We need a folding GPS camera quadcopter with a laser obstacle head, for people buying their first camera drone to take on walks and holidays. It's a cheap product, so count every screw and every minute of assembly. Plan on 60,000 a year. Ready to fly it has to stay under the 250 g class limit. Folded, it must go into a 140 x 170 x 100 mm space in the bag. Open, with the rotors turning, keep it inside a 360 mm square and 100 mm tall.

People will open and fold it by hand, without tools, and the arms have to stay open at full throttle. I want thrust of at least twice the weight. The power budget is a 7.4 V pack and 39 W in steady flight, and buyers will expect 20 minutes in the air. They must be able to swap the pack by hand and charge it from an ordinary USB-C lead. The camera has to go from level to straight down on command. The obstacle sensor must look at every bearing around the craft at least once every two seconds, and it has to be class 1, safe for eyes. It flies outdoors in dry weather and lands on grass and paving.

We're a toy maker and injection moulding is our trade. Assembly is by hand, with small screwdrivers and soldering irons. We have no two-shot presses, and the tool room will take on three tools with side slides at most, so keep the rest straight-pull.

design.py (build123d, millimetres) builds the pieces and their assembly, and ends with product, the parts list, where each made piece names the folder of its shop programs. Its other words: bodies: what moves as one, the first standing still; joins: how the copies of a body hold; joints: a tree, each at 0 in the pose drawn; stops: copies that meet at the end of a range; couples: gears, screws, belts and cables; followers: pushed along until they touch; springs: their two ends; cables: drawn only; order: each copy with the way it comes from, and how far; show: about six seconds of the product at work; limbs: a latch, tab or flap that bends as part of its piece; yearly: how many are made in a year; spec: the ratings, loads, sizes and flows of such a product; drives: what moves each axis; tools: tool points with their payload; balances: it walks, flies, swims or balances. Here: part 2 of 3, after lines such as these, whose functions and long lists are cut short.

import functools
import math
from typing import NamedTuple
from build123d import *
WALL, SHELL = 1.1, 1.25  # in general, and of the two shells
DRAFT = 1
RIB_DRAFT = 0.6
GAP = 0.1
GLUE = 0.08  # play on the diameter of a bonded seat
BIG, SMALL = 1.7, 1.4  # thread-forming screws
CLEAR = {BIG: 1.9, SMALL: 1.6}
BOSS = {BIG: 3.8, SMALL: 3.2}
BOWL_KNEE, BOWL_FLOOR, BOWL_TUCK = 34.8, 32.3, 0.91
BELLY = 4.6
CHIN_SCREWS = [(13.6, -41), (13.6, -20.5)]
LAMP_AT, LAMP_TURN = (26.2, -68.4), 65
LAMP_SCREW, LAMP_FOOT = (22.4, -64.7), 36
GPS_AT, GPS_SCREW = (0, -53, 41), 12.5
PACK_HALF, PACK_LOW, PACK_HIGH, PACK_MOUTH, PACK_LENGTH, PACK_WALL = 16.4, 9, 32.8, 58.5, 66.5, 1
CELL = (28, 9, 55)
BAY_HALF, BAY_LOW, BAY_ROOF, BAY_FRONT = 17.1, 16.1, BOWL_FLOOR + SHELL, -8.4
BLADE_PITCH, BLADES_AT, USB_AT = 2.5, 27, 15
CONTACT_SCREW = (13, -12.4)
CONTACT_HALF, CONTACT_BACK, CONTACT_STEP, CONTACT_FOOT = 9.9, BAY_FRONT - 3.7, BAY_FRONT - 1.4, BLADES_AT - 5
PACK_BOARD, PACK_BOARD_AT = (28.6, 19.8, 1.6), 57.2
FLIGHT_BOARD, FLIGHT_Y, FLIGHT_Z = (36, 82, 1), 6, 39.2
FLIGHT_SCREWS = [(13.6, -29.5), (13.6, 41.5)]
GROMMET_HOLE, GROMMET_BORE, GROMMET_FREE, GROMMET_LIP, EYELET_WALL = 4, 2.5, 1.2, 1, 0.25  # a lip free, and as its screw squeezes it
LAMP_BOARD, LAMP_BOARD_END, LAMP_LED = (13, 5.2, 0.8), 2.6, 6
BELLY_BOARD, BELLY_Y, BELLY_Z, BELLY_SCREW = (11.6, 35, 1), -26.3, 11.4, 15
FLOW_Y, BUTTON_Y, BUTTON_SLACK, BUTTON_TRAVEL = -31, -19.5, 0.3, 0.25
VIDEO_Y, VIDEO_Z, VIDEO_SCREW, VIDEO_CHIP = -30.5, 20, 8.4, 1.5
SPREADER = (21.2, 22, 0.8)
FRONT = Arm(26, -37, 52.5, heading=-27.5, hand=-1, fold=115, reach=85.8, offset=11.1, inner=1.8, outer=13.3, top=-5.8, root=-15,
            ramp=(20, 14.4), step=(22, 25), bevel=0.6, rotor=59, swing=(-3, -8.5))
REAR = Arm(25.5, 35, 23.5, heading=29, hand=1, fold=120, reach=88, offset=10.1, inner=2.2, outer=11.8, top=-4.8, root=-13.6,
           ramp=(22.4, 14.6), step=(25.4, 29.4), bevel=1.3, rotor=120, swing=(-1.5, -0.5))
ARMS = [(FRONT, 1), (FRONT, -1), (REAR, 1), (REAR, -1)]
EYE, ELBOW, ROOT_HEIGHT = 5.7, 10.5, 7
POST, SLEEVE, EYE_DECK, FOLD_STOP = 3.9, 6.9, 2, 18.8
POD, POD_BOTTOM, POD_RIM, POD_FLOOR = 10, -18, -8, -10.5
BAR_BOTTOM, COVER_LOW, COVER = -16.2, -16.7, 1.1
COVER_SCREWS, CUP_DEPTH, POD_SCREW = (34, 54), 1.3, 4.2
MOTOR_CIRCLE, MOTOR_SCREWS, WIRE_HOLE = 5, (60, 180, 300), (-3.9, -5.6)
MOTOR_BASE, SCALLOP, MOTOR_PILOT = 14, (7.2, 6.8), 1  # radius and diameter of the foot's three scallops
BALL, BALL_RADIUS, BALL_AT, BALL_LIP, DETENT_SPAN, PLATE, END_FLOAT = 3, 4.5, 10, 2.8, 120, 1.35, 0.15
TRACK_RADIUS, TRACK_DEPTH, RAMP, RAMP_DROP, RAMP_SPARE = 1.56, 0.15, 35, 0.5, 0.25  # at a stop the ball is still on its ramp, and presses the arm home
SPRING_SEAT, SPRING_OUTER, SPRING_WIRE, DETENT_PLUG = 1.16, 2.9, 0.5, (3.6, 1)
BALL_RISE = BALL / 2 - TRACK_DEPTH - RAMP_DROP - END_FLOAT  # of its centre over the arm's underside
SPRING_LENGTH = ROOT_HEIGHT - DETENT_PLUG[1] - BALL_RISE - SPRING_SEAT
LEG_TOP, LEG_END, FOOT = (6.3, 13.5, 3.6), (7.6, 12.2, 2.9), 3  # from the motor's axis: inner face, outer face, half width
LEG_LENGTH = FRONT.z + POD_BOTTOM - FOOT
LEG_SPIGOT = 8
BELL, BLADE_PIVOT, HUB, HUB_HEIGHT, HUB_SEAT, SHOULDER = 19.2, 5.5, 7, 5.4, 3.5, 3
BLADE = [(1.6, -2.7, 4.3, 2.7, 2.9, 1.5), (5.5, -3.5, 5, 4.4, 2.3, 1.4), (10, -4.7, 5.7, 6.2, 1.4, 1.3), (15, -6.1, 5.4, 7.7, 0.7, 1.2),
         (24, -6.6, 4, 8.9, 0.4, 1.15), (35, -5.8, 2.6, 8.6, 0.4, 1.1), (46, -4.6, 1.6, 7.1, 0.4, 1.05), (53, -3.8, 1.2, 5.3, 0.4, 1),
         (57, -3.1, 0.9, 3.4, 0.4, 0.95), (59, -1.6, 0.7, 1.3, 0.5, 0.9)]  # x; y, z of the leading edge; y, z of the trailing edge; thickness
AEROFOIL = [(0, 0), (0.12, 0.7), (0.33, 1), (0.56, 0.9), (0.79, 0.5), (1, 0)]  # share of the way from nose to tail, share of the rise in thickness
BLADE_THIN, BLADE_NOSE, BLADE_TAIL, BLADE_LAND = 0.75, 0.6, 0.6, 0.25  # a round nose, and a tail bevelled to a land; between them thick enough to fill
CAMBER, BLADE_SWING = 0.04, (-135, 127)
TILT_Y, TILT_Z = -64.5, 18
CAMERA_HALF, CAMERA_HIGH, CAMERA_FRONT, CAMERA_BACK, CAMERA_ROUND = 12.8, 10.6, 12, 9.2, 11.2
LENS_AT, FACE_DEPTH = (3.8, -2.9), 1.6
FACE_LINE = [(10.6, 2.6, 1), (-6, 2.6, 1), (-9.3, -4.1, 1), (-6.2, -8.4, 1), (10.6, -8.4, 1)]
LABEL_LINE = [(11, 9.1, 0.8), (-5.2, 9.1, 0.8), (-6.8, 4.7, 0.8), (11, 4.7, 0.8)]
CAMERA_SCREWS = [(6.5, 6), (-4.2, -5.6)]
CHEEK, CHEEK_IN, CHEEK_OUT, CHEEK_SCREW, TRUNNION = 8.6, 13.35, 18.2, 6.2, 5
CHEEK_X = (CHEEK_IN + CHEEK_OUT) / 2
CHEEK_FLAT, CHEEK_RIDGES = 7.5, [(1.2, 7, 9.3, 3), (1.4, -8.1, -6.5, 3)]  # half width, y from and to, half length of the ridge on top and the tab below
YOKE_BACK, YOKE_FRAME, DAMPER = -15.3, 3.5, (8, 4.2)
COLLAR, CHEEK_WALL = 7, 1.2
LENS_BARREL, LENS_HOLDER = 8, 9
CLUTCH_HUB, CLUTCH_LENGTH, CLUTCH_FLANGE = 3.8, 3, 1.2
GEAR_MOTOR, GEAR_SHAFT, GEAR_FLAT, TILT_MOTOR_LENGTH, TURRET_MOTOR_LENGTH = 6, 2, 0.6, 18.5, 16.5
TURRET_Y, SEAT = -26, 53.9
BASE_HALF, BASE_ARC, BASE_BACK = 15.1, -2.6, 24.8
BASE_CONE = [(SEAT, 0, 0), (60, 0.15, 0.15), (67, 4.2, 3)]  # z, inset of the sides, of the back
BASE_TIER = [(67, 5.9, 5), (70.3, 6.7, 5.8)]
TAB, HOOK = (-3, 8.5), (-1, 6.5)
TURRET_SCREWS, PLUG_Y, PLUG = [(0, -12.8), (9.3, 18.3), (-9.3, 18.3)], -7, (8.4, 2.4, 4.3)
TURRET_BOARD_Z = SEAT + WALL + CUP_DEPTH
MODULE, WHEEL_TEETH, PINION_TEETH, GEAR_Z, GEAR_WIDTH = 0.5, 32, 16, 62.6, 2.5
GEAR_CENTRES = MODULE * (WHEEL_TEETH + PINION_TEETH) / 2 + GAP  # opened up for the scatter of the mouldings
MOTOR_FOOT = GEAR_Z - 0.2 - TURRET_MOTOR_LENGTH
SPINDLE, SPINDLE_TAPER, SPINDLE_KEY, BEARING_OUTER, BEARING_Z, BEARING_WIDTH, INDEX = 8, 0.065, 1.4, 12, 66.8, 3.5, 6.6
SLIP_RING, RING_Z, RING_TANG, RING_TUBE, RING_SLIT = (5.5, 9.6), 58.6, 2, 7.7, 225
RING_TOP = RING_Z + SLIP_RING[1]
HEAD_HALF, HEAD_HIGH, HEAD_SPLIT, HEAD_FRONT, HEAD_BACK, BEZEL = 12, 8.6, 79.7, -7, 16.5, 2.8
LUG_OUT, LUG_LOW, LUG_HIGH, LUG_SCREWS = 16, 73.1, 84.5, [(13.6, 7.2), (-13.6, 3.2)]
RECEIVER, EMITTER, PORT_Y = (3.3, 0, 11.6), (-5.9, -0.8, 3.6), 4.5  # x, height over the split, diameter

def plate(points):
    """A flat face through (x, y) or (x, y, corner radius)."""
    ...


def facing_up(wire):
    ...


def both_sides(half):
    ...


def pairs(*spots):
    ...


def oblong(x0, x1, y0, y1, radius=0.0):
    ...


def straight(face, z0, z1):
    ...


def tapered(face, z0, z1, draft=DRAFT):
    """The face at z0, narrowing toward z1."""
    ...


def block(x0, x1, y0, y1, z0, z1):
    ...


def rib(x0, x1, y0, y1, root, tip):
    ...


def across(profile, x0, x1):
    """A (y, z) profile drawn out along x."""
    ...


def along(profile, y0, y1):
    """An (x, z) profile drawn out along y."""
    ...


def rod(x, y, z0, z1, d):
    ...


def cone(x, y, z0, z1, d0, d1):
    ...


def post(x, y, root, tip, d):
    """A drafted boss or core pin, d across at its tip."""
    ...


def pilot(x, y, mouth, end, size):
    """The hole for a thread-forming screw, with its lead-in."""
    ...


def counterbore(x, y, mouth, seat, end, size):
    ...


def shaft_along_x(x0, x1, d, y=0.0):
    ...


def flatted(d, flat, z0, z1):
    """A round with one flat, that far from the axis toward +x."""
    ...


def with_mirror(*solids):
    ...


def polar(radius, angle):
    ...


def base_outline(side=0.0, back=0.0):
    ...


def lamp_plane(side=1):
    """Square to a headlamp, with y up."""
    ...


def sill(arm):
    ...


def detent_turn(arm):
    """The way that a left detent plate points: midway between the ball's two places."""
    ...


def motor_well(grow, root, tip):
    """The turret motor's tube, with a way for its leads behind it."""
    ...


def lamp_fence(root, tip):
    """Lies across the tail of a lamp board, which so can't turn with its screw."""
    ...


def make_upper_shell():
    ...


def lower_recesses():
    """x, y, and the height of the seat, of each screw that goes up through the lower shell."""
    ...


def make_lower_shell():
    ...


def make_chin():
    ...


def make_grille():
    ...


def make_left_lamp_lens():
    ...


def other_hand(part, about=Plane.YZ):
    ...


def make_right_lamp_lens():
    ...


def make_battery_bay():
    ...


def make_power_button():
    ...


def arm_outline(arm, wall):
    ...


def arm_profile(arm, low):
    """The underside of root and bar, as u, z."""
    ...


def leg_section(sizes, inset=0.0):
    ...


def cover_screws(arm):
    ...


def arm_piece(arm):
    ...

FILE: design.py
def cover_piece(arm):
    profile = [*arm_profile(arm, COVER_LOW), (arm.reach + (LEG_TOP[0] - GAP if arm is FRONT else POD), COVER_LOW)]
    profile[0] = (EYE + 3, arm.root)
    (_, v), (lamp, _) = cover_screws(arm)
    with BuildPart() as cover:
        add(straight(arm_outline(arm, WALL + 0.25), POD_BOTTOM, 0))
        add(along([*profile, *((u + 0.4 * (0 < k < 3), z + COVER) for k, (u, z) in enumerate(profile[::-1]))], -30, 30), mode=Mode.INTERSECT)
        add([post(u, v, COVER_LOW + COVER, COVER_LOW + COVER + CUP_DEPTH, 5.2) for u in COVER_SCREWS])
        add(Pos(lamp, v) * lamp_fence(COVER_LOW + COVER, COVER_LOW + COVER + CUP_DEPTH + LAMP_BOARD[2]))
        add([counterbore(u, v, COVER_LOW, COVER_LOW + CUP_DEPTH, POD_FLOOR, SMALL) for u in COVER_SCREWS] + [rod(arm.reach + POD_SCREW, arm.offset, COVER_LOW, 0, CLEAR[BIG])], mode=Mode.SUBTRACT)
        with BuildSketch(Plane.XY.offset(COVER_LOW)):
            with Locations((lamp + LAMP_LED + 0.5, v)):
                SlotOverall(6, 2.6)  # the lamp shines through here
            with Locations((arm.reach - 2.5, arm.offset)):
                with GridLocations(3, 1, 3, 1):
                    SlotOverall(9, 1.4, rotation=90)  # air for the motor
        extrude(amount=COVER, mode=Mode.SUBTRACT)
    return cover.part


@functools.cache
def make_right_front_arm():
    return arm_piece(FRONT)


@functools.cache
def make_left_rear_arm():
    return arm_piece(REAR)


def make_left_front_arm():
    return other_hand(make_right_front_arm(), Plane.XZ)


def make_right_rear_arm():
    return other_hand(make_left_rear_arm(), Plane.XZ)


def make_right_front_cover():
    return cover_piece(FRONT)


def make_left_rear_cover():
    return cover_piece(REAR)


def make_left_front_cover():
    return other_hand(cover_piece(FRONT), Plane.XZ)


def make_right_rear_cover():
    return other_hand(cover_piece(REAR), Plane.XZ)


def leg_body(inset=0.0):
    """From the motor's axis, with its top at z = 0."""
    return Solid.make_loft([leg_section(LEG_TOP, inset).outer_wire(), leg_section(LEG_END, inset).outer_wire().moved(Pos(0, 0, -LEG_LENGTH))], ruled=True)


def make_leg():
    lug = POD_SCREW - 2.4
    with BuildPart() as leg:
        add(leg_body())
        add(straight(oblong(lug, LEG_TOP[0] + 0.8, -2.8, 2.8, 0.5), -1.3, 0))
        add([along([(lug + 1, -1), (LEG_TOP[0] + 0.8, -1), (LEG_TOP[0] + 0.8, -4.2)], way * 1.9, way * 2.75) for way in (1, -1)])
        add(post(POD_SCREW, 0, 0, COVER_LOW - POD_BOTTOM, 3.9))
        add([leg_body(WALL), rod(POD_SCREW, 0, -2, 2, CLEAR[BIG])], mode=Mode.SUBTRACT)
    return leg.part


def make_foot():
    with BuildPart() as foot:
        add(tapered(leg_section(LEG_END), 0, -FOOT, 3))
        chamfer(foot.faces().sort_by(Axis.Z)[0].edges(), 0.4)
        add(straight(leg_section(LEG_END, WALL - 0.1), 0, 3))  # plug
    return foot.part


def detent_ramp():
    """The ball's way down from its track, at one end of it."""
    seat = BALL / 2 - TRACK_DEPTH - RAMP_DROP + PLATE
    way = Vector(*polar(1, DETENT_SPAN / 2 + 87)) * math.cos(math.radians(RAMP)) - Vector(0, 0, math.sin(math.radians(RAMP)))
    square = Vector(way.X, way.Y).normalized() * math.sin(math.radians(RAMP)) + Vector(0, 0, math.cos(math.radians(RAMP)))
    radius = TRACK_RADIUS + 0.02
    foot = Vector(*polar(BALL_RADIUS, DETENT_SPAN / 2), seat) + way * (RAMP_SPARE / -way.Z) + square * (radius - BALL / 2)
    with BuildPart() as ramp:
        with BuildSketch(Plane(foot, x_dir=way, z_dir=square.cross(way))):
            with Locations((-2, 0)):
                SlotCenterToCenter(4, 2 * radius)
            split(bisect_by=Plane.XZ)
        revolve(axis=Axis(foot, way))
        add(rod(foot.X, foot.Y, -1, foot.Z, 1.4))
    return ramp.part


def make_detent_plate():
    with BuildPart() as shim:
        with BuildSketch():
            Circle(EYE + 0.5)
            Circle(POST / 2 + 0.15, mode=Mode.SUBTRACT)
            Rectangle(2.9, 1.2, align=(Align.MAX, Align.CENTER), mode=Mode.SUBTRACT)
        extrude(amount=PLATE)
        with BuildSketch(Plane.XZ.rotated((0, 0, -DETENT_SPAN / 2))):  # the track fits the ball, to spread its load
            with Locations((BALL_RADIUS, PLATE - TRACK_DEPTH + TRACK_RADIUS)):
                Circle(TRACK_RADIUS)
        revolve(axis=Axis.Z, revolution_arc=DETENT_SPAN, mode=Mode.SUBTRACT)
        ramp = detent_ramp()
        add([ramp, ramp.mirror(Plane.XZ)], mode=Mode.SUBTRACT)
    return shim.part


def make_detent_plug():
    with BuildPart() as plug:
        Cylinder(DETENT_PLUG[0] / 2, DETENT_PLUG[1], align=(Align.CENTER, Align.CENTER, Align.MIN))
        chamfer(plug.faces().sort_by(Axis.Z)[0].edges(), 0.1)
    return plug.part


def make_detent_spring():
    with BuildPart() as spring:
        with BuildSketch():
            Circle(SPRING_OUTER / 2)
            Circle(SPRING_OUTER / 2 - SPRING_WIRE, mode=Mode.SUBTRACT)
        extrude(amount=SPRING_LENGTH)
    return spring.part


# ---- Rotors
def blade_point(row, t, lift=0.0):
    """The point that far over a blade section's middle line, at the share t of its chord."""
    x, y0, z0, y1, z1, _ = row
    return Vector(x, y0 + (y1 - y0) * t, z0 + (z1 - z0) * t + 4 * CAMBER * (y1 - y0) * t * (1 - t) + lift)


def blade_section(row):
    chord, thickness = row[3] - row[1], row[5]
    first, last = BLADE_NOSE / chord, 1 - BLADE_TAIL / chord
    back, face = ([blade_point(row, first + (last - first) * t, way * (BLADE_THIN + (thickness - BLADE_THIN) * full) / 2) for t, full in AEROFOIL] for way in (1, -1))
    tail = [back[-1], blade_point(row, 1, BLADE_LAND / 2), blade_point(row, 1, -BLADE_LAND / 2), face[-1]]
    shares = [t for t, _ in AEROFOIL]
    nose = Edge.make_spline([face[0], blade_point(row, 0), back[0]], [face[0] - face[1], back[1] - back[0]])
    return Wire([nose, Edge.make_spline(back, parameters=shares), *(Edge.make_line(a, b) for a, b in zip(tail, tail[1:])), Edge.make_spline(face, parameters=shares)])


@functools.cache
def make_blade_a():
    """Turns clockwise, seen from above."""
    with BuildPart() as blade:
        rim, waist = HUB / 2 - 0.04, HUB_HEIGHT / 2 - 0.6
        add(turned([(0, 0), (rim - 0.25, 0), (rim, 0.25), (HUB / 2, waist), (rim, HUB_HEIGHT - 0.25), (rim - 0.25, HUB_HEIGHT), (0, HUB_HEIGHT)]).rotate(Axis.Z, 180))
        add(Solid.make_loft([blade_section(row) for row in BLADE]))
        add([rod(0, 0, 0, HUB_SEAT, SHOULDER + 0.15), rod(0, 0, HUB_SEAT, HUB_HEIGHT + 1, 5)], mode=Mode.SUBTRACT)
    return blade.part


def make_blade_b():
    return other_hand(make_blade_a(), Plane.XZ)


BLADE_SCREW = [(0, -2.8), (0.75, -2.8), (1, -2.55), (1, -0.4), (0.87, -0.4), (0.87, 0), (SHOULDER / 2, 0), (SHOULDER / 2, HUB_SEAT + 0.15), (2.2, HUB_SEAT + 0.15), (2.2, 4.7), (1.9, 5), (0, 5)]
BLADE_SOCKET, BLADE_SOCKET_DEPTH = 1.5, 1.2


def make_blade_screw():
    with BuildPart() as screw:
        with BuildSketch(Plane.XZ):
            Polygon(*BLADE_SCREW, align=None)
        revolve(axis=Axis.Z)
        with BuildSketch(Plane.XY.offset(BLADE_SCREW[-1][1])):
            RegularPolygon(BLADE_SOCKET / 2, 6, major_radius=False)
        extrude(amount=-BLADE_SOCKET_DEPTH, mode=Mode.SUBTRACT)
    return screw.part


# ---- Camera
def camera_body(way, wall=0.0):
    """The front (1) or back (-1) half of the housing."""
    x, y, r = CAMERA_HALF - wall, CAMERA_HIGH - wall, max(1.6 - wall, 0.6)
    section = plate([(x, y, r), (-x, y, r), (-x, -4.2 + 0.35 * wall, r), (-7.8 + 0.5 * wall, -y, r), (x, -y, r)])
    if way > 0:
        return tapered(section, 0, CAMERA_FRONT - wall - FACE_DEPTH * (wall > 0))
    return tapered(section, 0, wall - CAMERA_BACK) & shaft_along_x(-20, 20, 2 * (CAMERA_ROUND - wall))


def collar_half(way):
    """Lies behind the right cheek's wall. One quarter is square: it meets the roof of the cap's hollow when the camera is level, and its floor when it looks down."""
    r, outer, inner = COLLAR / 2, -CHEEK_IN - CHEEK_WALL - 1.2, -CHEEK_IN - CHEEK_WALL - 0.1
    disc = shaft_along_x(-20, -10, COLLAR).fuse(block(-20, -10, 0, r + 0.02, 0, r)) if way > 0 else shaft_along_x(-20, -10, COLLAR)
    return disc & rib(outer, inner, -r - 1, r + 0.03, 0, way * (r + 1))


def camera_half(way):
    """With the cradles for the tilt motor, its half of the trunnion and the bosses for two screws."""
    far, end = way * CAMERA_FRONT, CAMERA_HALF - WALL
    with BuildPart() as room:
        add(camera_body(way, WALL))
        add([rib(-4, -2.6, -5.2, 4.2, far, 0), rib(end - 1.7, end + 1, -4.2, 4.2, far, 0)], mode=Mode.SUBTRACT)
        add([post(x, y, far, 0, BOSS[SMALL] if way > 0 else 5.2) for x, y in CAMERA_SCREWS], mode=Mode.SUBTRACT)
        if way > 0:  # two ribs flank the camera module's square holder, and keep the horizon level
            seat, gap = CAMERA_FRONT - FACE_DEPTH - WALL, LENS_HOLDER / 2 + GLUE / 2
            add([Pos(*LENS_AT) * rib(x0, x1, -3.5, 3.5, seat + 0.2, seat - 2.5) for x0, x1 in ((gap, gap + 1.2), (-gap - 1.2, -gap))], mode=Mode.SUBTRACT)
    with BuildPart() as half:
        add(camera_body(way))
        if way > 0:
            fillet(half.faces().sort_by(Axis.Z)[-1].edges(), 0.5)
        add([shaft_along_x(-CHEEK_IN - CHEEK_WALL - 0.5, -end, TRUNNION) & block(-20, 20, -9, 9, min(0, far), max(0, far)), collar_half(way)])
        add(room.part, mode=Mode.SUBTRACT)
        add([rod(x, y, 0, -0.7 - GAP * (way < 0), BOSS[SMALL] + GAP * (way < 0)) for x, y in CAMERA_SCREWS], mode=Mode.ADD if way > 0 else Mode.SUBTRACT)  # the bosses dowel the halves together
        add([shaft_along_x(end - TILT_MOTOR_LENGTH, end, GEAR_MOTOR + GLUE), shaft_along_x(end, 20, GEAR_SHAFT + 0.6), shaft_along_x(-20, -end + 0.5, 3)], mode=Mode.SUBTRACT)
        add([pilot(x, y, -0.7, 4.5, SMALL) if way > 0 else counterbore(x, y, far, -1.8, 0, SMALL) for x, y in CAMERA_SCREWS], mode=Mode.SUBTRACT)
    return half.part


def face_outline(grow=0.0):
    return facing_up(plate(FACE_LINE).outer_wire().offset_2d(grow)) if grow else plate(FACE_LINE)


def make_camera_front():
    with BuildPart() as front:
        add(camera_half(1))
        add([straight(face_outline(GAP), CAMERA_FRONT - FACE_DEPTH, CAMERA_FRONT - 0.6), tapered(face_outline(0.7), CAMERA_FRONT, CAMERA_FRONT - 0.6, 45)], mode=Mode.SUBTRACT)
        add([tapered(plate(LABEL_LINE), CAMERA_FRONT, CAMERA_FRONT - 0.5, 20), rod(*LENS_AT, 5, CAMERA_FRONT, LENS_BARREL + GLUE)], mode=Mode.SUBTRACT)
        seat = CAMERA_FRONT - FACE_DEPTH - WALL
        add(cone(*LENS_AT, seat, seat + 0.3, LENS_BARREL + 0.7, LENS_BARREL + GLUE), mode=Mode.SUBTRACT)
    return front.part


def make_camera_back():
    return camera_half(-1)


def make_faceplate():
    with BuildPart() as face:
        with BuildSketch():
            add(face_outline())
            with Locations(LENS_AT):
                Circle(4.1, mode=Mode.SUBTRACT)
        extrude(amount=1)
    return face.part


def between_cheeks(way):
    """The gap that the camera hangs in, drafted to widen toward the front in both halves of the cheeks."""
    lean = 20 * math.tan(math.radians(RIB_DRAFT)) * way
    return along(both_sides([(CHEEK_IN, 0), (CHEEK_IN + lean, 20 * way)]), -60, 60)


def cheek_half(way):
    """The front (1) or rear (-1) half of the left cheek's disc."""
    with BuildPart() as cheek:
        add(shaft_along_x(CHEEK_IN - 1, CHEEK_OUT + 1, 2 * CHEEK))
        add(tapered(oblong(CHEEK_IN - 2, CHEEK_OUT, -CHEEK_FLAT, CHEEK + 2), 0, way * (CHEEK + 1)), mode=Mode.INTERSECT)
        add(Solid.make_cone(CHEEK + 6.4, CHEEK - 1.6, 8, Plane((CHEEK_OUT - 7, 0, 0), z_dir=(1, 0, 0))), mode=Mode.INTERSECT)
        add([rib(CHEEK_X - half, CHEEK_X + half, y0, y1, 0, way * length) for half, y0, y1, length in CHEEK_RIDGES])
    return cheek.part


def cheek_bore():
    """The left cheek squeezes the clutch's sleeve in it; in the right one the trunnion turns."""
    return shaft_along_x(CHEEK_IN - 1, CHEEK_IN + 1.6, TRUNNION + 2 * GAP)


def yoke_hollow():
    """1.8 x 7.3 at its narrowest: the camera's JST SUR plugs, 1.4 x 5.4, pass."""
    return tapered(oblong(CHEEK_IN + CHEEK_WALL, CHEEK_OUT - 1.5, -3.8, 3.8, 0.5), 0, YOKE_BACK, RIB_DRAFT)


def make_yoke():
    with BuildPart() as yoke:
        add(with_mirror(cheek_half(-1).fuse(tapered(oblong(CHEEK_IN - 1, CHEEK_OUT - 0.5, -5.6, 5.6, 0.5), 0, YOKE_BACK, RIB_DRAFT))))
        add(between_cheeks(-1), mode=Mode.SUBTRACT)
        frame = plate(both_sides([(CHEEK_IN - 0.1, -8.9, 2.5), (CHEEK_IN - 0.1, -5.2), (CHEEK_IN + 0.8, -5.2), (CHEEK_IN + 0.8, 5.2), (CHEEK_IN - 0.1, 5.2), (CHEEK_IN - 0.1, 8.9, 2.5)]))
        add(tapered(frame, YOKE_BACK, YOKE_BACK + YOKE_FRAME))  # a ribbed frame ties the arms together
        add([tapered(oblong(-11.7, 11.7, y0, y1, 2), YOKE_BACK + YOKE_FRAME, YOKE_BACK + 1) for y0, y1 in ((0.6, 7.8), (-7.8, -0.6))], mode=Mode.SUBTRACT)
        holes = with_mirror(yoke_hollow(), pilot(CHEEK_X, CHEEK_SCREW, 0, -4.2, SMALL), rod(CHEEK_X, -CHEEK_SCREW, 0, -2, 1.7), cheek_bore())
        add(holes + [rod(x, y, YOKE_BACK, YOKE_BACK + 1, GROMMET_HOLE) for x, y in pairs(DAMPER, (DAMPER[0], -DAMPER[1]))], mode=Mode.SUBTRACT)
    return yoke.part


def cheek_hollow():
    return tapered(oblong(CHEEK_IN + CHEEK_WALL, CHEEK_OUT - 1.3, -COLLAR / 2 - GAP, COLLAR / 2 + GAP), 0, 6)


def make_left_cheek_cap():
    with BuildPart() as cap:
        add(cheek_half(1))
        add(between_cheeks(1), mode=Mode.SUBTRACT)
        add(post(CHEEK_X, -CHEEK_SCREW, 0, -1.6, 1.55))  # peg
        add([cheek_hollow(), cheek_bore(), counterbore(CHEEK_X, CHEEK_SCREW, CHEEK, 1.6, 0, SMALL)], mode=Mode.SUBTRACT)
    return cap.part


def make_right_cheek_cap():
    return other_hand(make_left_cheek_cap())


def make_clutch_bush():
    with BuildPart() as bush:
        with BuildSketch(Plane.XZ):
            Polygon((0, 0), (3.2, 0), (3.2, CLUTCH_FLANGE), (CLUTCH_HUB / 2, CLUTCH_FLANGE), (CLUTCH_HUB / 2, CLUTCH_LENGTH - 0.2), (CLUTCH_HUB / 2 - 0.1, CLUTCH_LENGTH), (0, CLUTCH_LENGTH), align=None)
        revolve(axis=Axis.Z)
        add(flatted(GEAR_SHAFT - 0.02, GEAR_FLAT, 0, CLUTCH_LENGTH), mode=Mode.SUBTRACT)
    return bush.part


# ---- Turret
def base_body(wall=0.0):
    section = lambda z, side, back: base_outline(side, back).outer_wire().moved(Pos(0, 0, z))
    foot, knee, shoulder = BASE_CONE
    cone_rows = [(foot[0] - wall, foot[1] + wall, foot[2] + wall), (knee[0] - 0.3 * wall, knee[1] + wall, knee[2] + wall), (shoulder[0] - wall, shoulder[1] + 0.6 * wall, shoulder[2] + 0.7 * wall)]
    return Solid.make_loft([section(*row) for row in cone_rows], ruled=True).fuse(Solid.make_loft([section(z - wall, side + wall, back + wall) for z, side, back in BASE_TIER], ruled=True))


def tab_slits():
    return [tapered(oblong(13, 60, y - 0.7, y + 0.7), SEAT - 1, BASE_CONE[1][0] - 0.6) for y in TAB]


def make_turret_base():
    top, board_top = BASE_TIER[1][0], TURRET_BOARD_Z + 0.8
    (knee, *_), (shoulder, inset, _) = BASE_CONE[1:]
    with BuildPart() as room:
        add(base_body(WALL))
        add([post(x, y, top, board_top, BOSS[SMALL]) for x, y in TURRET_SCREWS] + [post(0, 0, top, BEARING_Z - 1, BEARING_OUTER + 2.2)], mode=Mode.SUBTRACT)
        add(post(0, GEAR_CENTRES, top, GEAR_Z + GEAR_WIDTH + 0.4, 2.6), mode=Mode.SUBTRACT)  # keeps the pinion on its shaft
    with BuildPart() as base:
        add(base_body())
        flank = lambda z: BASE_HALF - 0.15 - (inset - 0.15) * (z - knee) / (shoulder - knee)
        add(with_mirror(*(along([(flank(z) - 0.2, z - 0.5), (flank(z) + 0.3, z - 0.45), (flank(z) + 0.25, z + 0.3), (flank(z) - 0.6, z + 0.4)], TAB[0] + 0.5 * k + 0.6, TAB[1] - 0.6) for k, z in enumerate((60.9, 62.6, 64.3)))))  # grip ribs
        add(room.part, mode=Mode.SUBTRACT)
        catch = SEAT - SHELL - 2 * GAP
        add(with_mirror(along([(BASE_HALF - 1, SEAT + 0.3), (BASE_HALF - 0.05, SEAT + 0.3), (BASE_HALF - 0.05, catch), (BASE_HALF + 0.55, catch), (BASE_HALF + 0.55, catch - 0.3), (BASE_HALF - 0.3, catch - 2), (BASE_HALF - 1, catch - 2)], *HOOK)))  # hooks
        add([*with_mirror(*tab_slits()), rod(0, 0, BEARING_Z - 2, top, BEARING_OUTER - 1.4).fuse(post(0, 0, top, BEARING_Z, BEARING_OUTER + GLUE / 2), cone(0, 0, top, top - 0.3, BEARING_OUTER + 0.7, BEARING_OUTER + GLUE / 2))], mode=Mode.SUBTRACT)
        add([pilot(x, y, board_top, board_top + 4.2, SMALL) for x, y in TURRET_SCREWS], mode=Mode.SUBTRACT)
    return base.part


def make_turret_plate():
    top = SEAT + WALL
    with BuildPart() as floor:
        with BuildSketch(Plane.XY.offset(SEAT)):
            add(base_outline(WALL + 0.2, WALL + 0.2))
            with Locations(*pairs((BASE_HALF, sum(TAB) / 2))):
                Rectangle(4.6, TAB[1] - TAB[0], mode=Mode.SUBTRACT)  # room for the tabs to be pressed in
            with Locations((0, PLUG_Y)):
                Rectangle(PLUG[0] + 0.6, PLUG[1] + 0.6, mode=Mode.SUBTRACT)
        extrude(amount=WALL)
        add([motor_well(1.2, SEAT, MOTOR_FOOT - 2.8), motor_well(1.2, SEAT, GEAR_Z - 2), *(post(x, y, top, TURRET_BOARD_Z, 4.9) for x, y in TURRET_SCREWS)])
        add(post(0, 0, top, RING_Z + 2.9, RING_TUBE))  # holds the slip ring, whose leads leave by a slit
        add([rod(0, 0, RING_Z, GEAR_Z, SLIP_RING[0] + GLUE), post(0, 0, RING_Z, top, SLIP_RING[0] - 0.9), Rot(0, 0, RING_SLIT) * rib(0, 5, -1.1, 1.1, GEAR_Z, TURRET_BOARD_Z + 0.8)], mode=Mode.SUBTRACT)
        socket = post(0, GEAR_CENTRES, GEAR_Z - 2, MOTOR_FOOT + 2.8, GEAR_MOTOR + GLUE).fuse(rod(0, GEAR_CENTRES, MOTOR_FOOT, MOTOR_FOOT + 2.8, GEAR_MOTOR + GLUE))
        add([socket, tapered(oblong(-1.1, 1.1, GEAR_CENTRES - 1.5, GEAR_CENTRES + 4.7, 0.6), GEAR_Z, MOTOR_FOOT - 1.7, RIB_DRAFT)], mode=Mode.SUBTRACT)
        add([counterbore(x, y, SEAT, SEAT + CUP_DEPTH + GAP, TURRET_BOARD_Z + 1, SMALL) for x, y in TURRET_SCREWS], mode=Mode.SUBTRACT)
    return floor.part


def spur(teeth, backlash=0.08):
    """An involute outline with a pressure angle of 20 degrees and a tooth on +x."""
    pitch = MODULE * teeth / 2
    base, root, tip = pitch * math.cos(math.radians(20)), pitch - 1.25 * MODULE, pitch + MODULE
    involute = lambda r: math.degrees(math.tan(angle := math.acos(min(base / r, 1))) - angle)
    half = lambda r: 90 / teeth - math.degrees(backlash / 2 / pitch) + involute(pitch) - involute(r)
    edges, start = [], max(base, root)
    for k in range(teeth):
        up, down = ([polar(r, 360 * k / teeth + way * half(r)) for r in (root, (start + tip) / 2, tip)] for way in (-1, 1))
        edges += [Edge.make_three_point_arc(*up), Edge.make_line(up[2], down[2]), Edge.make_three_point_arc(*down[::-1]), Edge.make_line(down[0], polar(root, 360 * (k + 1) / teeth - half(root)))]
    return facing_up(Wire(edges))

def spindle_end(grow=0.0):
    """The drafted end that the wheel is bonded on, with a slot for its key."""
    return cone(0, 0, BEARING_Z, GEAR_Z, SPINDLE - SPINDLE_TAPER + 2 * grow, SPINDLE - 2.5 * SPINDLE_TAPER + 2 * grow).cut(rib(SPINDLE / 2 - 0.9 * (grow > 0) - 2 * (grow == 0), 9, grow - SPINDLE_KEY / 2, SPINDLE_KEY / 2 - grow, GEAR_Z, GEAR_Z + 2 - 2 * grow))


def ring_room():
    """The spindle's bore turns round the slip ring; the slot over it drives the ring's tang, and passes its plug."""
    return post(0, 0, GEAR_Z, RING_TOP + 0.4, SLIP_RING[0] + 0.4), rib(-RING_TANG / 2 - 0.09, RING_TANG / 2 + 0.09, -2.85, 2.85, HEAD_SPLIT - HEAD_HIGH + 1.5, RING_TOP + 0.4)


def make_turret_wheel():
    with BuildPart() as wheel:
        add(straight(spur(WHEEL_TEETH), 0, GEAR_WIDTH))
        add(cone(0, 0, GEAR_WIDTH, BEARING_Z - GEAR_Z, SPINDLE + 2.2, SPINDLE + 1.8))
        add(rib(-INDEX - 0.7, -INDEX + 0.7, -1.2, 1.2, 0, -3))  # index vane: it passes 1 above the reflective sensor
        add(spindle_end(GLUE / 2).moved(Pos(0, 0, -GEAR_Z)), mode=Mode.SUBTRACT)
    return wheel.part


def make_turret_pinion():
    with BuildPart() as pinion:
        add(straight(spur(PINION_TEETH), 0, GEAR_WIDTH).rotate(Axis.Z, 180 / PINION_TEETH))
        add(flatted(GEAR_SHAFT - 0.03, GEAR_FLAT, 0, GEAR_WIDTH), mode=Mode.SUBTRACT)
    return pinion.part


def head_section(grow):
    """The head seen from the front, about its split, from which the sides are drafted."""
    x, z, lean = HEAD_HALF + grow, HEAD_HIGH + grow, (HEAD_HIGH + grow) * math.tan(math.radians(DRAFT))
    return both_sides([(x - lean, -z, 4 + grow), (x, 0), (x - lean, z, 4 + grow)])


def head_slice(way, grow, y0, y1):
    """The upper (1) or lower (-1) half of that section, from y0 to y1 at the split."""
    return (along(head_section(grow), y0 - 1, y1 + 1) & tapered(oblong(-30, 30, y0, y1), 0, 12 * way, RIB_DRAFT)).moved(Pos(0, 0, HEAD_SPLIT))


def head_opening(way):
    return head_slice(way, -1.3, HEAD_FRONT - 40, HEAD_FRONT + 4)


def lug_pockets(way):
    end = LUG_HIGH - 1.3 if way > 0 else LUG_LOW + 1.3
    return [rib(HEAD_HALF + 0.1, LUG_OUT - 1.25, 1.4, 4.5, HEAD_SPLIT, end), rib(1.25 - LUG_OUT, -HEAD_HALF - 0.1, 5.9, 10.3, HEAD_SPLIT, end)]


def head_half(way):
    lug_end, far = LUG_HIGH if way > 0 else LUG_LOW, HEAD_SPLIT + way * HEAD_HIGH
    with BuildPart() as room:
        add(head_slice(way, -1.15, HEAD_FRONT + 3.3, HEAD_BACK - 1.2))
        add(with_mirror(rib(7.5, 11.5, 4.05, 5.45, far, HEAD_SPLIT + way * 2)), mode=Mode.SUBTRACT)  # the laser board leans on these
    with BuildPart() as half:
        add([head_slice(way, 0, HEAD_FRONT + 1, HEAD_BACK), head_slice(way, 0.6, HEAD_FRONT, HEAD_FRONT + BEZEL)])
        add(with_mirror(tapered(plate([(10, -1.6), (12.4, -1.6), (LUG_OUT, 0.8, 0.6), (LUG_OUT, 11.6, 0.6), (10, 11.6)]), HEAD_SPLIT, lug_end)))
        add([room.part, head_opening(way), head_slice(way, -0.4, HEAD_FRONT + 1, HEAD_FRONT + 2.3)], mode=Mode.SUBTRACT)
        add(lug_pockets(way) + [counterbore(x, y, lug_end, HEAD_SPLIT + 1.4, HEAD_SPLIT, SMALL) if way > 0 else pilot(x, y, HEAD_SPLIT, HEAD_SPLIT - 4.5, SMALL) for x, y in LUG_SCREWS], mode=Mode.SUBTRACT)
    return half.part


def make_head_top():
    top = HEAD_SPLIT + HEAD_HIGH
    with BuildPart() as head:
        add(head_half(1))
        add([tapered(oblong(-4.6, 4.6, PORT_Y - 2.2, PORT_Y + 2.2, 1.9), top, top - 0.5, 50), straight(oblong(-3.9, 3.9, PORT_Y - 1.5, PORT_Y + 1.5, 1.2), top - 1.5, top)], mode=Mode.SUBTRACT)  # service port
    return head.part


def make_head_bottom():
    low, bearing_top = HEAD_SPLIT - HEAD_HIGH, BEARING_Z + BEARING_WIDTH
    with BuildPart() as head:
        add(head_half(-1))
        add([post(0, 0, low + 0.5, bearing_top, SPINDLE + 1.6), cone(0, 0, bearing_top, BEARING_Z, SPINDLE, SPINDLE - SPINDLE_TAPER), spindle_end()])  # hollow spindle
        add(list(ring_room()), mode=Mode.SUBTRACT)
    return head.part


def make_head_window():
    with BuildPart() as window:
        with BuildSketch():
            RectangleRounded(2 * HEAD_HALF - 1.3, 2 * HEAD_HIGH - 1, 3.6)
            for x, y, d in (RECEIVER, EMITTER):
                with Locations((x, y)):
                    Circle(d / 2 + GAP, mode=Mode.SUBTRACT)
        extrude(amount=1)
    return window.part


# ---- Boards, bare, and the heat spreader
def board(outline, thickness, holes=(), d=0.0):
    with BuildPart() as piece:
        with BuildSketch():
            add(outline)
            for spot in holes:
                with Locations(spot):
                    Circle(d / 2, mode=Mode.SUBTRACT)
        extrude(amount=thickness)
    return piece.part


def centred(size, radius):
    return oblong(-size[0] / 2, size[0] / 2, -size[1] / 2, size[1] / 2, radius)


def make_flight_board():
    return board(centred(FLIGHT_BOARD, 3), FLIGHT_BOARD[2], [(x, y - FLIGHT_Y) for x, y in pairs(*FLIGHT_SCREWS)], GROMMET_HOLE)


def make_lamp_board():
    return board(centred(LAMP_BOARD, 1).moved(Pos(LAMP_BOARD[0] / 2 - LAMP_BOARD_END, 0)), LAMP_BOARD[2], [(0, 0)], CLEAR[SMALL])


def make_belly_board():
    return board(centred(BELLY_BOARD, 1.5), BELLY_BOARD[2], [(0, BELLY_SCREW), (0, -BELLY_SCREW)], CLEAR[SMALL])


def make_battery_board():
    return board(centred(PACK_BOARD, 1), PACK_BOARD[2])


def make_turret_board():
    fork = GEAR_MOTOR / 2 + 1.8
    outline = plate(both_sides([(12.4, -16, 11), (12.4, 21.5, 1.5), (fork, 21.5, 0.8), (fork, GEAR_CENTRES - fork, 3.5)]))
    return board(outline.cut(Face(Wire.make_circle(RING_TUBE / 2 + 0.25))), 0.8, TURRET_SCREWS, CLEAR[SMALL])


def make_heat_spreader():
    return board(centred(SPREADER, 2), SPREADER[2], pairs((VIDEO_SCREW, 0)), CLEAR[SMALL])


# ---- Bought parts
def turned(profile):
    with BuildPart() as piece:
        with BuildSketch(Plane.XZ):
            Polygon(*profile, align=None)
        revolve(axis=Axis.Z)
    return piece.part


def tube(inner, outer, z0, z1):
    return turned([(inner / 2, z0), (outer / 2, z0), (outer / 2, z1), (inner / 2, z1)])


@functools.cache
def make_screw(d, length, tapping=True):
    """A pan head screw with a cross recess."""
    head, high = (1.88 * d if tapping else 2 * d) / 2, 0.82 * d
    tip = [(0.15, -length), (d / 2, 0.8 * d - length)] if tapping else [(0.38 * d, -length), (d / 2, 0.2 - length)]
    with BuildPart() as screw:
        add(turned([(0, -length), *tip, (d / 2, 0), (head, 0), (head, 0.55 * high), (0.68 * head, high), (0, high)]))
        with BuildSketch(Plane.XY.offset(high)):
            Rectangle(d, 0.25 * d)
            Rectangle(0.25 * d, d)
        extrude(amount=-0.5 * high, mode=Mode.SUBTRACT)
    return screw.part


def make_grommet():
    """Its panel reaches from z = 0 down to -1."""
    with BuildPart() as grommet:
        with Locations((0, 0, GROMMET_FREE / 2), (0, 0, -1 - GROMMET_FREE / 2)):
            Cylinder(3.25, GROMMET_FREE)
        fillet(grommet.edges(), 0.4 * GROMMET_FREE)
        add(rod(0, 0, -1, 0, GROMMET_HOLE))
        add(rod(0, 0, -3, 2, GROMMET_BORE), mode=Mode.SUBTRACT)
        fillet(grommet.edges().filter_by(GeomType.CIRCLE).filter_by(lambda edge: abs(edge.radius - GROMMET_BORE / 2) < 0.01), 0.2 * GROMMET_FREE)
    return grommet.part


def make_eyelet():
    """Lines a grommet, so that its screw is drawn down on metal. The panel's underside is at z = 0."""
    inner, outer, top = GROMMET_BORE / 2 - EYELET_WALL, GROMMET_BORE / 2, 1 + GROMMET_LIP
    return turned([(inner, -GROMMET_LIP), (outer, -GROMMET_LIP), (outer, top), (2, top), (2, top + EYELET_WALL), (inner, top + EYELET_WALL)])


MOTOR_BEARINGS, STATOR, STACK_Z, BELL_LOW, BELL_TOP, BELL_RELIEF = (-9.6, -5.4), 15, -7, -7.6, 2.8, 0.7  # from the bell's top


def make_motor_base():
    with BuildPart() as base:
        with BuildSketch(Plane.XY.offset(POD_FLOOR)):
            Circle(MOTOR_BASE / 2)
            with PolarLocations(SCALLOP[0], 3):
                Circle(SCALLOP[1] / 2, mode=Mode.SUBTRACT)
            with Locations(*[polar(MOTOR_CIRCLE, a) for a in MOTOR_SCREWS]):
                Circle(0.8, mode=Mode.SUBTRACT)
        extrude(amount=2.2)
        add(rod(0, 0, POD_FLOOR, MOTOR_BEARINGS[1] + 2.5, 6.4))
        add([rod(0, 0, POD_FLOOR, MOTOR_BEARINGS[0] + 2.5, 5), rod(0, 0, MOTOR_BEARINGS[1], 0, 5), rod(0, 0, POD_FLOOR, 0, 4)], mode=Mode.SUBTRACT)
    return base.part


def make_motor_stator():
    """Nine teeth, 3 high, each with its coil."""
    with BuildPart() as stator:
        with BuildSketch(Plane.XY.offset(STACK_Z)):
            Circle(STATOR / 2)
            Circle(STATOR / 2 - 0.7, mode=Mode.SUBTRACT)
            with PolarLocations(STATOR / 2, 9, 20):
                Rectangle(3, 0.9, mode=Mode.SUBTRACT)
            Circle(4)
            Circle(3.2, mode=Mode.SUBTRACT)
            with PolarLocations(5.4, 9):
                Rectangle(3.4, 1.2)
        extrude(amount=3)
        with Locations((0, 0, STACK_Z + 1.5)):
            with PolarLocations(5.4, 9):
                Box(2.2, 2.7, 4.8)
    return stator.part


def make_motor_bell():
    """With its twelve magnets, shaft and clip."""
    r = BELL / 2
    with BuildPart() as bell:
        add(turned([(0, 0), (r - 0.4, 0), (r, -0.4), (r, -1.5), (r - 0.1, -1.6), (r, -1.7), (r, BELL_LOW), (r - 0.7, BELL_LOW), (r - 0.7, -BELL_TOP), (0.98, -BELL_TOP),
                    (0.98, MOTOR_BEARINGS[0] - 0.05), (1.7, MOTOR_BEARINGS[0] - 0.05), (1.7, MOTOR_BEARINGS[0] - 0.4), (0, MOTOR_BEARINGS[0] - 0.4)]))
        with Locations((0, 0, STACK_Z + 1.5)):
            with PolarLocations(STATOR / 2 + 0.9, 12):
                Box(1.3, 3.2, 3.6)
        add([rod(x, 0, -BELL_TOP, 0, 2).fuse(rod(x, 0, -BELL_RELIEF, 0, 2.2)) for x in (BLADE_PIVOT, -BLADE_PIVOT)], mode=Mode.SUBTRACT)
    return bell.part


def make_gear_motor(length):
    """Its front lies on z = 0."""
    r = GEAR_MOTOR / 2
    return turned([(0, -length), (r - 0.3, -length), (r, 0.3 - length), (r, -0.5 * length), (r - 0.1, 0.2 - 0.5 * length), (r, 0.4 - 0.5 * length), (r, 0), (GEAR_SHAFT / 2 + 0.03, 0), (GEAR_SHAFT / 2 + 0.03, -2), (0, -2)])


def make_gear_shaft(length):
    with BuildPart() as shaft:
        add([rod(0, 0, -1.95, 0.1, GEAR_SHAFT), flatted(GEAR_SHAFT, GEAR_FLAT, 0.1, length)])
    return shaft.part


def unit(*solids, less=()):
    """A module, drawn by its outside."""
    with BuildPart() as module:
        add(list(solids))
        if less:
            add(list(less), mode=Mode.SUBTRACT)
    return module.part


def make_camera_module():
    """The lens holder's shoulder lies on z = 0."""
    half, r = LENS_HOLDER / 2, LENS_BARREL / 2
    return unit(block(-5.2, 5.2, -5.2, 5.2, -5.6, -4.8), block(-half, half, -half, half, -4.8, 0), turned([(0, 0), (r, 0), (r, 2.4), (3.7, 2.4), (3.5, 2.1), (3.25, 2.1), (3.1, 1.6), (0, 1.6)]))


def make_lens(d, rise):
    with BuildPart() as lens:
        with BuildSketch(Plane.XZ):
            with BuildLine():
                Polyline((d / 2, 0.3), (d / 2, 0), (0, 0), (0, 0.3 + rise))
                ThreePointArc((0, 0.3 + rise), (d / 4, 0.3 + 0.76 * rise), (d / 2, 0.3))
            make_face()
        revolve(axis=Axis.Z)
    return lens.part


def make_laser_module():
    """Its face lies on z = 0; the service socket stands behind its board."""
    back = HEAD_FRONT + 2.3 - 4
    barrels = [rod(x, y, back + 1, 0, d + 0.8) for x, y, d in (RECEIVER, EMITTER)]
    return unit(block(-10.3, 10.3, -5.5, 5.5, back, back + 1), block(-8, 9, -5, 5, back + 1, -3), *barrels, block(-3.7, 3.7, 2, 7.4, back - 1.8, back + 0.8), less=[block(-3.2, 3.2, 4, 8, back - 1.4, back + 0.4)])


def make_gps_module():
    return unit(straight(oblong(-15, 15, -10, 10, 2), 0, 1), block(-8, 8, -7, 7, -2.2, 0), less=[rod(x, 0, 0, 1, CLEAR[SMALL]) for x in (GPS_SCREW, -GPS_SCREW)])


def make_patch_antenna():
    return unit(straight(oblong(-9, 9, -9, 9, 1.5), 0, 4), rod(0, 1.5, 4, 4.4, 2))


def make_video_board():
    pads = [rod(x, 0, 1, 1 + VIDEO_CHIP, 3.4) for x in (VIDEO_SCREW, -VIDEO_SCREW)]
    return unit(straight(oblong(-10.2, 10.2, -11.5, 15, 1), 0, 1), block(-5.5, 5.5, -9.5, 9.5, 1, 1 + VIDEO_CHIP), block(-6, 6, 11.8, 14.5, 1, 2.6), *pads, less=[rod(x, 0, 0, 4, CLEAR[SMALL]) for x in (VIDEO_SCREW, -VIDEO_SCREW)])


def make_flow_camera():
    return unit(block(-4, 4, -4, 4, 0, 3), turned([(0, 3), (2.7, 3), (2.7, 5.9), (2.2, 5.9), (1.2, 5.4), (0, 5.4)]))


def make_switch_body():
    return unit(block(-3, 3, -3, 3, 0, 3.5), *(block(-4.5, 4.5, y - 0.35, y + 0.35, 0, 0.3) for y in (-2.25, 2.25)), less=[rod(0, 0, 2.45, 3.5, 3.7)])


def make_switch_plunger():
    return turned([(0, 2.7), (1.75, 2.7), (1.75, 4.15), (1.6, 4.3), (0, 4.3)])


def blade_places():
    return [(k - 3) * BLADE_PITCH for k in range(7)]  # three for each pole, and one more


def make_battery_contacts():
    top, (x, y) = BAY_ROOF + WALL, CONTACT_SCREW
    foot = across([(CONTACT_BACK, BLADES_AT), (CONTACT_BACK, CONTACT_FOOT, 0.4), (CONTACT_STEP, CONTACT_FOOT, 0.4), (CONTACT_STEP, BLADES_AT)], -CONTACT_HALF, CONTACT_HALF)
    return unit(block(-CONTACT_HALF, CONTACT_HALF, CONTACT_BACK, BAY_FRONT, BLADES_AT - 3.2, top), foot, block(-x - 2, x + 2, y - 2, y + 2, top, top + 1),
                *(block(b - 0.3, b + 0.3, BAY_FRONT, BAY_FRONT + 6, BLADES_AT - 2, BLADES_AT + 2) for b in blade_places()), less=[rod(*spot, top, top + 1, CLEAR[SMALL]) for spot in pairs(CONTACT_SCREW)])


def make_battery_socket():
    return unit(block(-9.5, 9.5, -2.9, 2.9, 0, 7.6), less=[block(b - 0.3, b + 0.3, -2.2, 2.2, 1.5, 7.6) for b in blade_places()])


def make_usb_socket():
    return unit(straight(oblong(-4.47, 4.47, -1.63, 1.63, 1.6), 0, 7.6), less=[straight(oblong(-4.2, 4.2, -1.3, 1.3, 1.25), 1.4, 7.6).cut(block(-3.3, 3.3, -0.35, 0.35, 0, 6))])


def make_cell():
    with BuildPart() as cell:
        Box(*CELL, align=(Align.CENTER, Align.CENTER, Align.MIN))
        fillet(cell.edges().filter_by(Axis.Z), 2)
    return cell.part


def plug_pins(z0, z1):
    return [block(x - 0.25, x + 0.25, -0.25, 0.25, z0, z1) for x in (-3, -1, 1, 3)]


def make_turret_plug():
    return unit(block(-4, 4, -1, 1, -2, 0), *plug_pins(-6, -2))


def make_turret_socket():
    return unit(block(-PLUG[0] / 2, PLUG[0] / 2, -PLUG[1] / 2, PLUG[1] / 2, -PLUG[2], 0), less=plug_pins(-3.9, 0))


def make_antenna():
    return unit(block(0, 0.5, -1.5, 1.5, -19, 0))


def make_slip_ring():
    return unit(rod(0, 0, RING_Z, RING_TOP, SLIP_RING[0]), less=[rod(0, 0, RING_TOP - 2, RING_TOP, 3.06)])


def make_slip_ring_rotor():
    return unit(rod(0, 0, RING_TOP - 1.95, RING_TOP + 0.2, 3), rod(0, 0, RING_TOP, RING_TOP + 2.6, 3) & block(-RING_TANG / 2, RING_TANG / 2, -2, 2, RING_TOP, RING_TOP + 3))


def make_ball():
    with BuildPart() as ball:
        Sphere(BALL / 2)
    return ball.part


# ---- Places
FLIP = Rot(180, 0, 0)  # for screws that go up, and boards that face down
FORWARD = Rot(90, 0, 0)
CAMERA_PLACE = Pos(0, TILT_Y, TILT_Z) * FORWARD
PACK_PLACE = Pos(0, PACK_MOUTH, 0) * FORWARD
TURRET_PLACE = Pos(0, TURRET_Y, 0)
MODULE_PLACE = CAMERA_PLACE * Pos(*LENS_AT, CAMERA_FRONT - FACE_DEPTH - WALL)
LASER_PLACE = TURRET_PLACE * Pos(0, HEAD_FRONT + 2.3, HEAD_SPLIT) * FORWARD
TILT_PLACE = CAMERA_PLACE * Pos(CAMERA_HALF - WALL, 0, 0) * Rot(0, 90, 0)
CLUTCH_PLACE = TILT_PLACE * Pos(0, 0, WALL + GAP + CLUTCH_LENGTH) * FLIP


def sided(angle, side):
    return angle if side > 0 else 180 - angle


def on_arm(arm, side, u=0.0, v=0.0, z=0.0):
    return Pos(side * arm.x, arm.y, arm.z) * Rot(0, 0, sided(arm.heading, side)) * Pos(u, v * arm.hand * side, z)


def on_motor(arm, side, u=0.0, v=0.0, z=0.0):
    return on_arm(arm, side, arm.reach + u, arm.offset + v, z)


def rotor_place(arm, side):
    return Pos(on_motor(arm, side).position) * Rot(0, 0, sided(arm.rotor, side))


def blade_place(arm, side, k):
    return rotor_place(arm, side) * Rot(0, 0, 180 * k) * Pos(BLADE_PIVOT, 0) * Rot(0, 0, arm.swing[k] * side)


def ball_place(arm, side, z=0.0):
    return on_arm(arm, side, *polar(BALL_RADIUS, BALL_AT), arm.root + BALL_RISE + z)


def headlamp_place(side, z):
    return Pos(side * LAMP_SCREW[0], LAMP_SCREW[1], LAMP_FOOT + WALL + z) * Rot(0, 0, sided(LAMP_TURN, side))


ANTENNA_LEAN = math.degrees(math.atan((LEG_END[0] - LEG_TOP[0]) / LEG_LENGTH))
DAMPERS = pairs(DAMPER, (DAMPER[0], -DAMPER[1]))
A_ROTORS, B_ROTORS = [ARMS[0], ARMS[3]], [ARMS[1], ARMS[2]]

if __name__ == "__main__":
    stator, base, bell, motor_bearing = make_motor_stator(), make_motor_base(), make_motor_bell(), tube(2, 5, 0, 2.5)
    blade_a, blade_b, blade_screw, leg, foot, antenna = make_blade_a(), make_blade_b(), make_blade_screw(), make_leg(), make_foot(), make_antenna()
    detent_plate, detent_spring, ball, lamp_board, grommet, cell = make_detent_plate(), make_detent_spring(), make_ball(), make_lamp_board(), make_grommet(), make_cell()
    eyelet, detent_plug = make_eyelet(), make_detent_plug()
    assembly = Compound(children=[
        Location() * make_lower_shell(),  # Lower shell-1
        Location() * make_upper_shell(),  # Upper shell-1
        Location() * make_chin(),  # Chin-1
        Location() * make_grille(),  # Grille-1
        lamp_plane(1).location * make_left_lamp_lens(),  # Left lamp lens-1
        lamp_plane(-1).location * make_right_lamp_lens(),  # Right lamp lens-1
        Location() * make_battery_bay(),  # Battery bay-1
        Location() * make_battery_contacts(),  # Battery contacts-1
        *[Pos(x, y, BAY_ROOF + WALL + 1) * make_screw(SMALL, 4) for x, y in pairs(CONTACT_SCREW)],  # Contact screw
        *[Pos(x, y, seat) * FLIP * make_screw(BIG, 14) for x, y, seat in lower_recesses()[:4]],  # Pivot screw
        *[Pos(x, y, seat) * FLIP * make_screw(BIG, 6) for x, y, seat in lower_recesses()[4:6]],  # Nose screw
        *[Pos(x, y, seat) * FLIP * make_screw(BIG, 6) for x, y, seat in lower_recesses()[6:]],  # Tail screw
        *[Pos(x, y, BOWL_FLOOR - 1.2) * FLIP * make_screw(BIG, 6) for x, y in pairs(*CHIN_SCREWS)],  # Chin screw
        Pos(0, FLIGHT_Y, FLIGHT_Z) * make_flight_board(),  # Flight board-1
        *[Pos(x, y, FLIGHT_Z + 1) * grommet for x, y in pairs(*FLIGHT_SCREWS)],  # Grommet
        *[Pos(x, y, FLIGHT_Z) * eyelet for x, y in pairs(*FLIGHT_SCREWS)],  # Damper eyelet
        *[Pos(x, y, FLIGHT_Z + 1 + GROMMET_LIP + EYELET_WALL) * make_screw(BIG, 7) for x, y in pairs(*FLIGHT_SCREWS)],  # Damper screw
        Pos(GPS_AT) * make_gps_module(),  # Satellite module-1
        Pos(GPS_AT) * Pos(0, 0, 1) * make_patch_antenna(),  # Patch antenna-1
        *[Pos(GPS_AT) * Pos(x, 0, 1) * make_screw(SMALL, 4) for x in (GPS_SCREW, -GPS_SCREW)],  # Board screw
        Pos(0, BELLY_Y, BELLY_Z + BELLY_BOARD[2]) * FLIP * make_belly_board(),  # Belly board-1
        *[Pos(0, BELLY_Y + way * BELLY_SCREW, BELLY_Z + BELLY_BOARD[2]) * make_screw(SMALL, 4) for way in (1, -1)],  # Board screw
        Pos(0, FLOW_Y, BELLY_Z) * FLIP * make_flow_camera(),  # Downward camera-1
        Pos(0, BUTTON_Y, BELLY_Z) * FLIP * make_switch_body(),  # Power switch-1
        Pos(0, BUTTON_Y, BELLY_Z) * FLIP * make_switch_plunger(),  # Switch plunger-1
        Pos(0, BUTTON_Y, BELLY + WALL) * make_power_button(),  # Power button-1
        Pos(0, VIDEO_Y, VIDEO_Z) * make_video_board(),  # Video board-1
        Pos(0, VIDEO_Y, VIDEO_Z + 1 + VIDEO_CHIP) * make_heat_spreader(),  # Heat spreader-1
        *[Pos(x, VIDEO_Y, VIDEO_Z + 1 + VIDEO_CHIP + SPREADER[2]) * make_screw(SMALL, 7) for x in (VIDEO_SCREW, -VIDEO_SCREW)],  # Spreader screw
        on_arm(FRONT, 1) * make_left_front_arm(),  # Left front arm-1
        on_arm(FRONT, -1) * make_right_front_arm(),  # Right front arm-1
        on_arm(REAR, 1) * make_left_rear_arm(),  # Left rear arm-1
        on_arm(REAR, -1) * make_right_rear_arm(),  # Right rear arm-1
        on_arm(FRONT, 1) * make_left_front_cover(),  # Left front cover-1
        on_arm(FRONT, -1) * make_right_front_cover(),  # Right front cover-1
        on_arm(REAR, 1) * make_left_rear_cover(),  # Left rear cover-1
        on_arm(REAR, -1) * make_right_rear_cover(),  # Right rear cover-1
        *[on_arm(*a, *spot, COVER_LOW + CUP_DEPTH) * FLIP * make_screw(SMALL, 5) for a in ARMS for spot in cover_screws(a[0])],  # Cover screw
        *[on_arm(*a, *cover_screws(a[0])[1], COVER_LOW + CUP_DEPTH + COVER + LAMP_BOARD[2]) * FLIP * lamp_board for a in ARMS],  # Lamp board
        *[headlamp_place(side, 0) * lamp_board for side in (1, -1)],  # Lamp board
        *[headlamp_place(side, LAMP_BOARD[2]) * make_screw(SMALL, 5) for side in (1, -1)],  # Lamp screw
        *[on_motor(*a, z=POD_BOTTOM) * leg for a in ARMS[:2]],  # Leg
        *[on_motor(*a, z=POD_BOTTOM - LEG_LENGTH) * foot for a in ARMS[:2]],  # Foot
        *[on_motor(*a, LEG_TOP[0] + WALL, 0, POD_BOTTOM) * Rot(0, -ANTENNA_LEAN, 0) * Pos(0, 0, -LEG_SPIGOT - 1) * antenna for a in ARMS[:2]],  # Antenna
        *[on_motor(*a, POD_SCREW, 0, POD_BOTTOM - 1.3) * FLIP * make_screw(BIG, 8) for a in ARMS[:2]],  # Leg screw
        *[on_motor(*a, POD_SCREW, 0, COVER_LOW) * FLIP * make_screw(BIG, 5) for a in ARMS[2:]],  # Pod screw
        *[Pos(side * arm.x, arm.y, sill(arm)) * Rot(0, 0, sided(detent_turn(arm), side)) * detent_plate for arm, side in ARMS],  # Detent plate
        *[ball_place(*a) * ball for a in ARMS],  # Detent ball
        *[ball_place(*a, SPRING_SEAT) * detent_spring for a in ARMS],  # Detent spring
        *[ball_place(*a, SPRING_SEAT + SPRING_LENGTH) * detent_plug for a in ARMS],  # Detent plug
        *[on_motor(*a) * base for a in ARMS],  # Motor base
        *[on_motor(*a) * stator for a in ARMS],  # Motor stator
        *[on_motor(*a, z=z) * motor_bearing for a in ARMS for z in MOTOR_BEARINGS],  # Motor bearing
        *[rotor_place(*a) * bell for a in ARMS],  # Motor bell
        *[on_motor(*a, *polar(MOTOR_CIRCLE, angle), POD_FLOOR - WALL) * FLIP * make_screw(1.6, 3, False) for a in ARMS for angle in MOTOR_SCREWS],  # Motor screw
        *[blade_place(*a, k) * blade_a for a in A_ROTORS for k in (0, 1)],  # Blade A
        *[blade_place(*a, k) * blade_b for a in B_ROTORS for k in (0, 1)],  # Blade B
        *[blade_place(*a, k) * blade_screw for a in ARMS for k in (0, 1)],  # Blade screw
        CAMERA_PLACE * make_yoke(),  # Yoke-1
        *[CAMERA_PLACE * Pos(x, y, YOKE_BACK + 1) * grommet for x, y in DAMPERS],  # Camera damper
        *[CAMERA_PLACE * Pos(x, y, YOKE_BACK) * eyelet for x, y in DAMPERS],  # Damper eyelet
        *[CAMERA_PLACE * Pos(x, y, YOKE_BACK + 1 + GROMMET_LIP + EYELET_WALL) * make_screw(BIG, 7) for x, y in DAMPERS],  # Damper screw
        CAMERA_PLACE * make_left_cheek_cap(),  # Left cheek cap-1
        CAMERA_PLACE * make_right_cheek_cap(),  # Right cheek cap-1
        *[CAMERA_PLACE * Pos(x, CHEEK_SCREW, 1.6) * make_screw(SMALL, 5) for x in (CHEEK_X, -CHEEK_X)],  # Cheek screw
        CAMERA_PLACE * make_camera_front(),  # Camera front-1
        CAMERA_PLACE * make_camera_back(),  # Camera back-1
        CAMERA_PLACE * Pos(0, 0, CAMERA_FRONT - FACE_DEPTH) * make_faceplate(),  # Faceplate-1
        *[CAMERA_PLACE * Pos(x, y, -1.8) * FLIP * make_screw(SMALL, 5) for x, y in CAMERA_SCREWS],  # Camera screw
        MODULE_PLACE * make_camera_module(),  # Camera module-1
        MODULE_PLACE * Pos(0, 0, 1.6) * make_lens(6.2, 0.4),  # Camera lens-1
        TILT_PLACE * make_gear_motor(TILT_MOTOR_LENGTH),  # Tilt motor-1
        TILT_PLACE * make_gear_shaft(4.2),  # Tilt shaft-1
        CLUTCH_PLACE * make_clutch_bush(),  # Clutch bush-1
        CLUTCH_PLACE * tube(CLUTCH_HUB, 5.55, CLUTCH_FLANGE, CLUTCH_FLANGE + 1.5),  # Clutch sleeve-1
        TURRET_PLACE * make_turret_base(),  # Turret base-1
        TURRET_PLACE * make_turret_plate(),  # Turret plate-1
        TURRET_PLACE * Pos(0, 0, TURRET_BOARD_Z) * make_turret_board(),  # Turret board-1
        *[TURRET_PLACE * Pos(x, y, SEAT + CUP_DEPTH + GAP) * FLIP * make_screw(SMALL, 5) for x, y in TURRET_SCREWS],  # Turret screw
        TURRET_PLACE * Pos(0, PLUG_Y, TURRET_BOARD_Z) * make_turret_plug(),  # Turret plug-1
        TURRET_PLACE * Pos(0, PLUG_Y, SEAT) * make_turret_socket(),  # Turret socket-1
        TURRET_PLACE * Pos(0, GEAR_CENTRES, GEAR_Z - 0.2) * make_gear_motor(TURRET_MOTOR_LENGTH),  # Turret motor-1
        TURRET_PLACE * Pos(0, GEAR_CENTRES, GEAR_Z - 0.2) * make_gear_shaft(2.7),  # Turret motor shaft-1
        TURRET_PLACE * Pos(0, GEAR_CENTRES, GEAR_Z) * make_turret_pinion(),  # Turret pinion-1
        TURRET_PLACE * Pos(0, 0, GEAR_Z) * make_turret_wheel(),  # Turret wheel-1
        TURRET_PLACE * make_slip_ring(),  # Slip ring-1
        TURRET_PLACE * make_slip_ring_rotor(),  # Slip ring rotor-1
        TURRET_PLACE * Pos(0, 0, BEARING_Z) * tube(SPINDLE + 2, BEARING_OUTER, 0, BEARING_WIDTH),  # Bearing outer ring-1
        TURRET_PLACE * Pos(0, 0, BEARING_Z) * tube(SPINDLE, SPINDLE + 1.9, 0, BEARING_WIDTH),  # Bearing inner ring-1
        TURRET_PLACE * make_head_bottom(),  # Head bottom-1
        TURRET_PLACE * make_head_top(),  # Head top-1
        LASER_PLACE * Pos(0, 0, GAP) * make_head_window(),  # Head window-1
        LASER_PLACE * make_laser_module(),  # Laser module-1
        LASER_PLACE * Pos(*RECEIVER[:2]) * make_lens(RECEIVER[2], 1.5),  # Receiver lens-1
        LASER_PLACE * Pos(*EMITTER[:2]) * make_lens(EMITTER[2], 0.7),  # Emitter lens-1
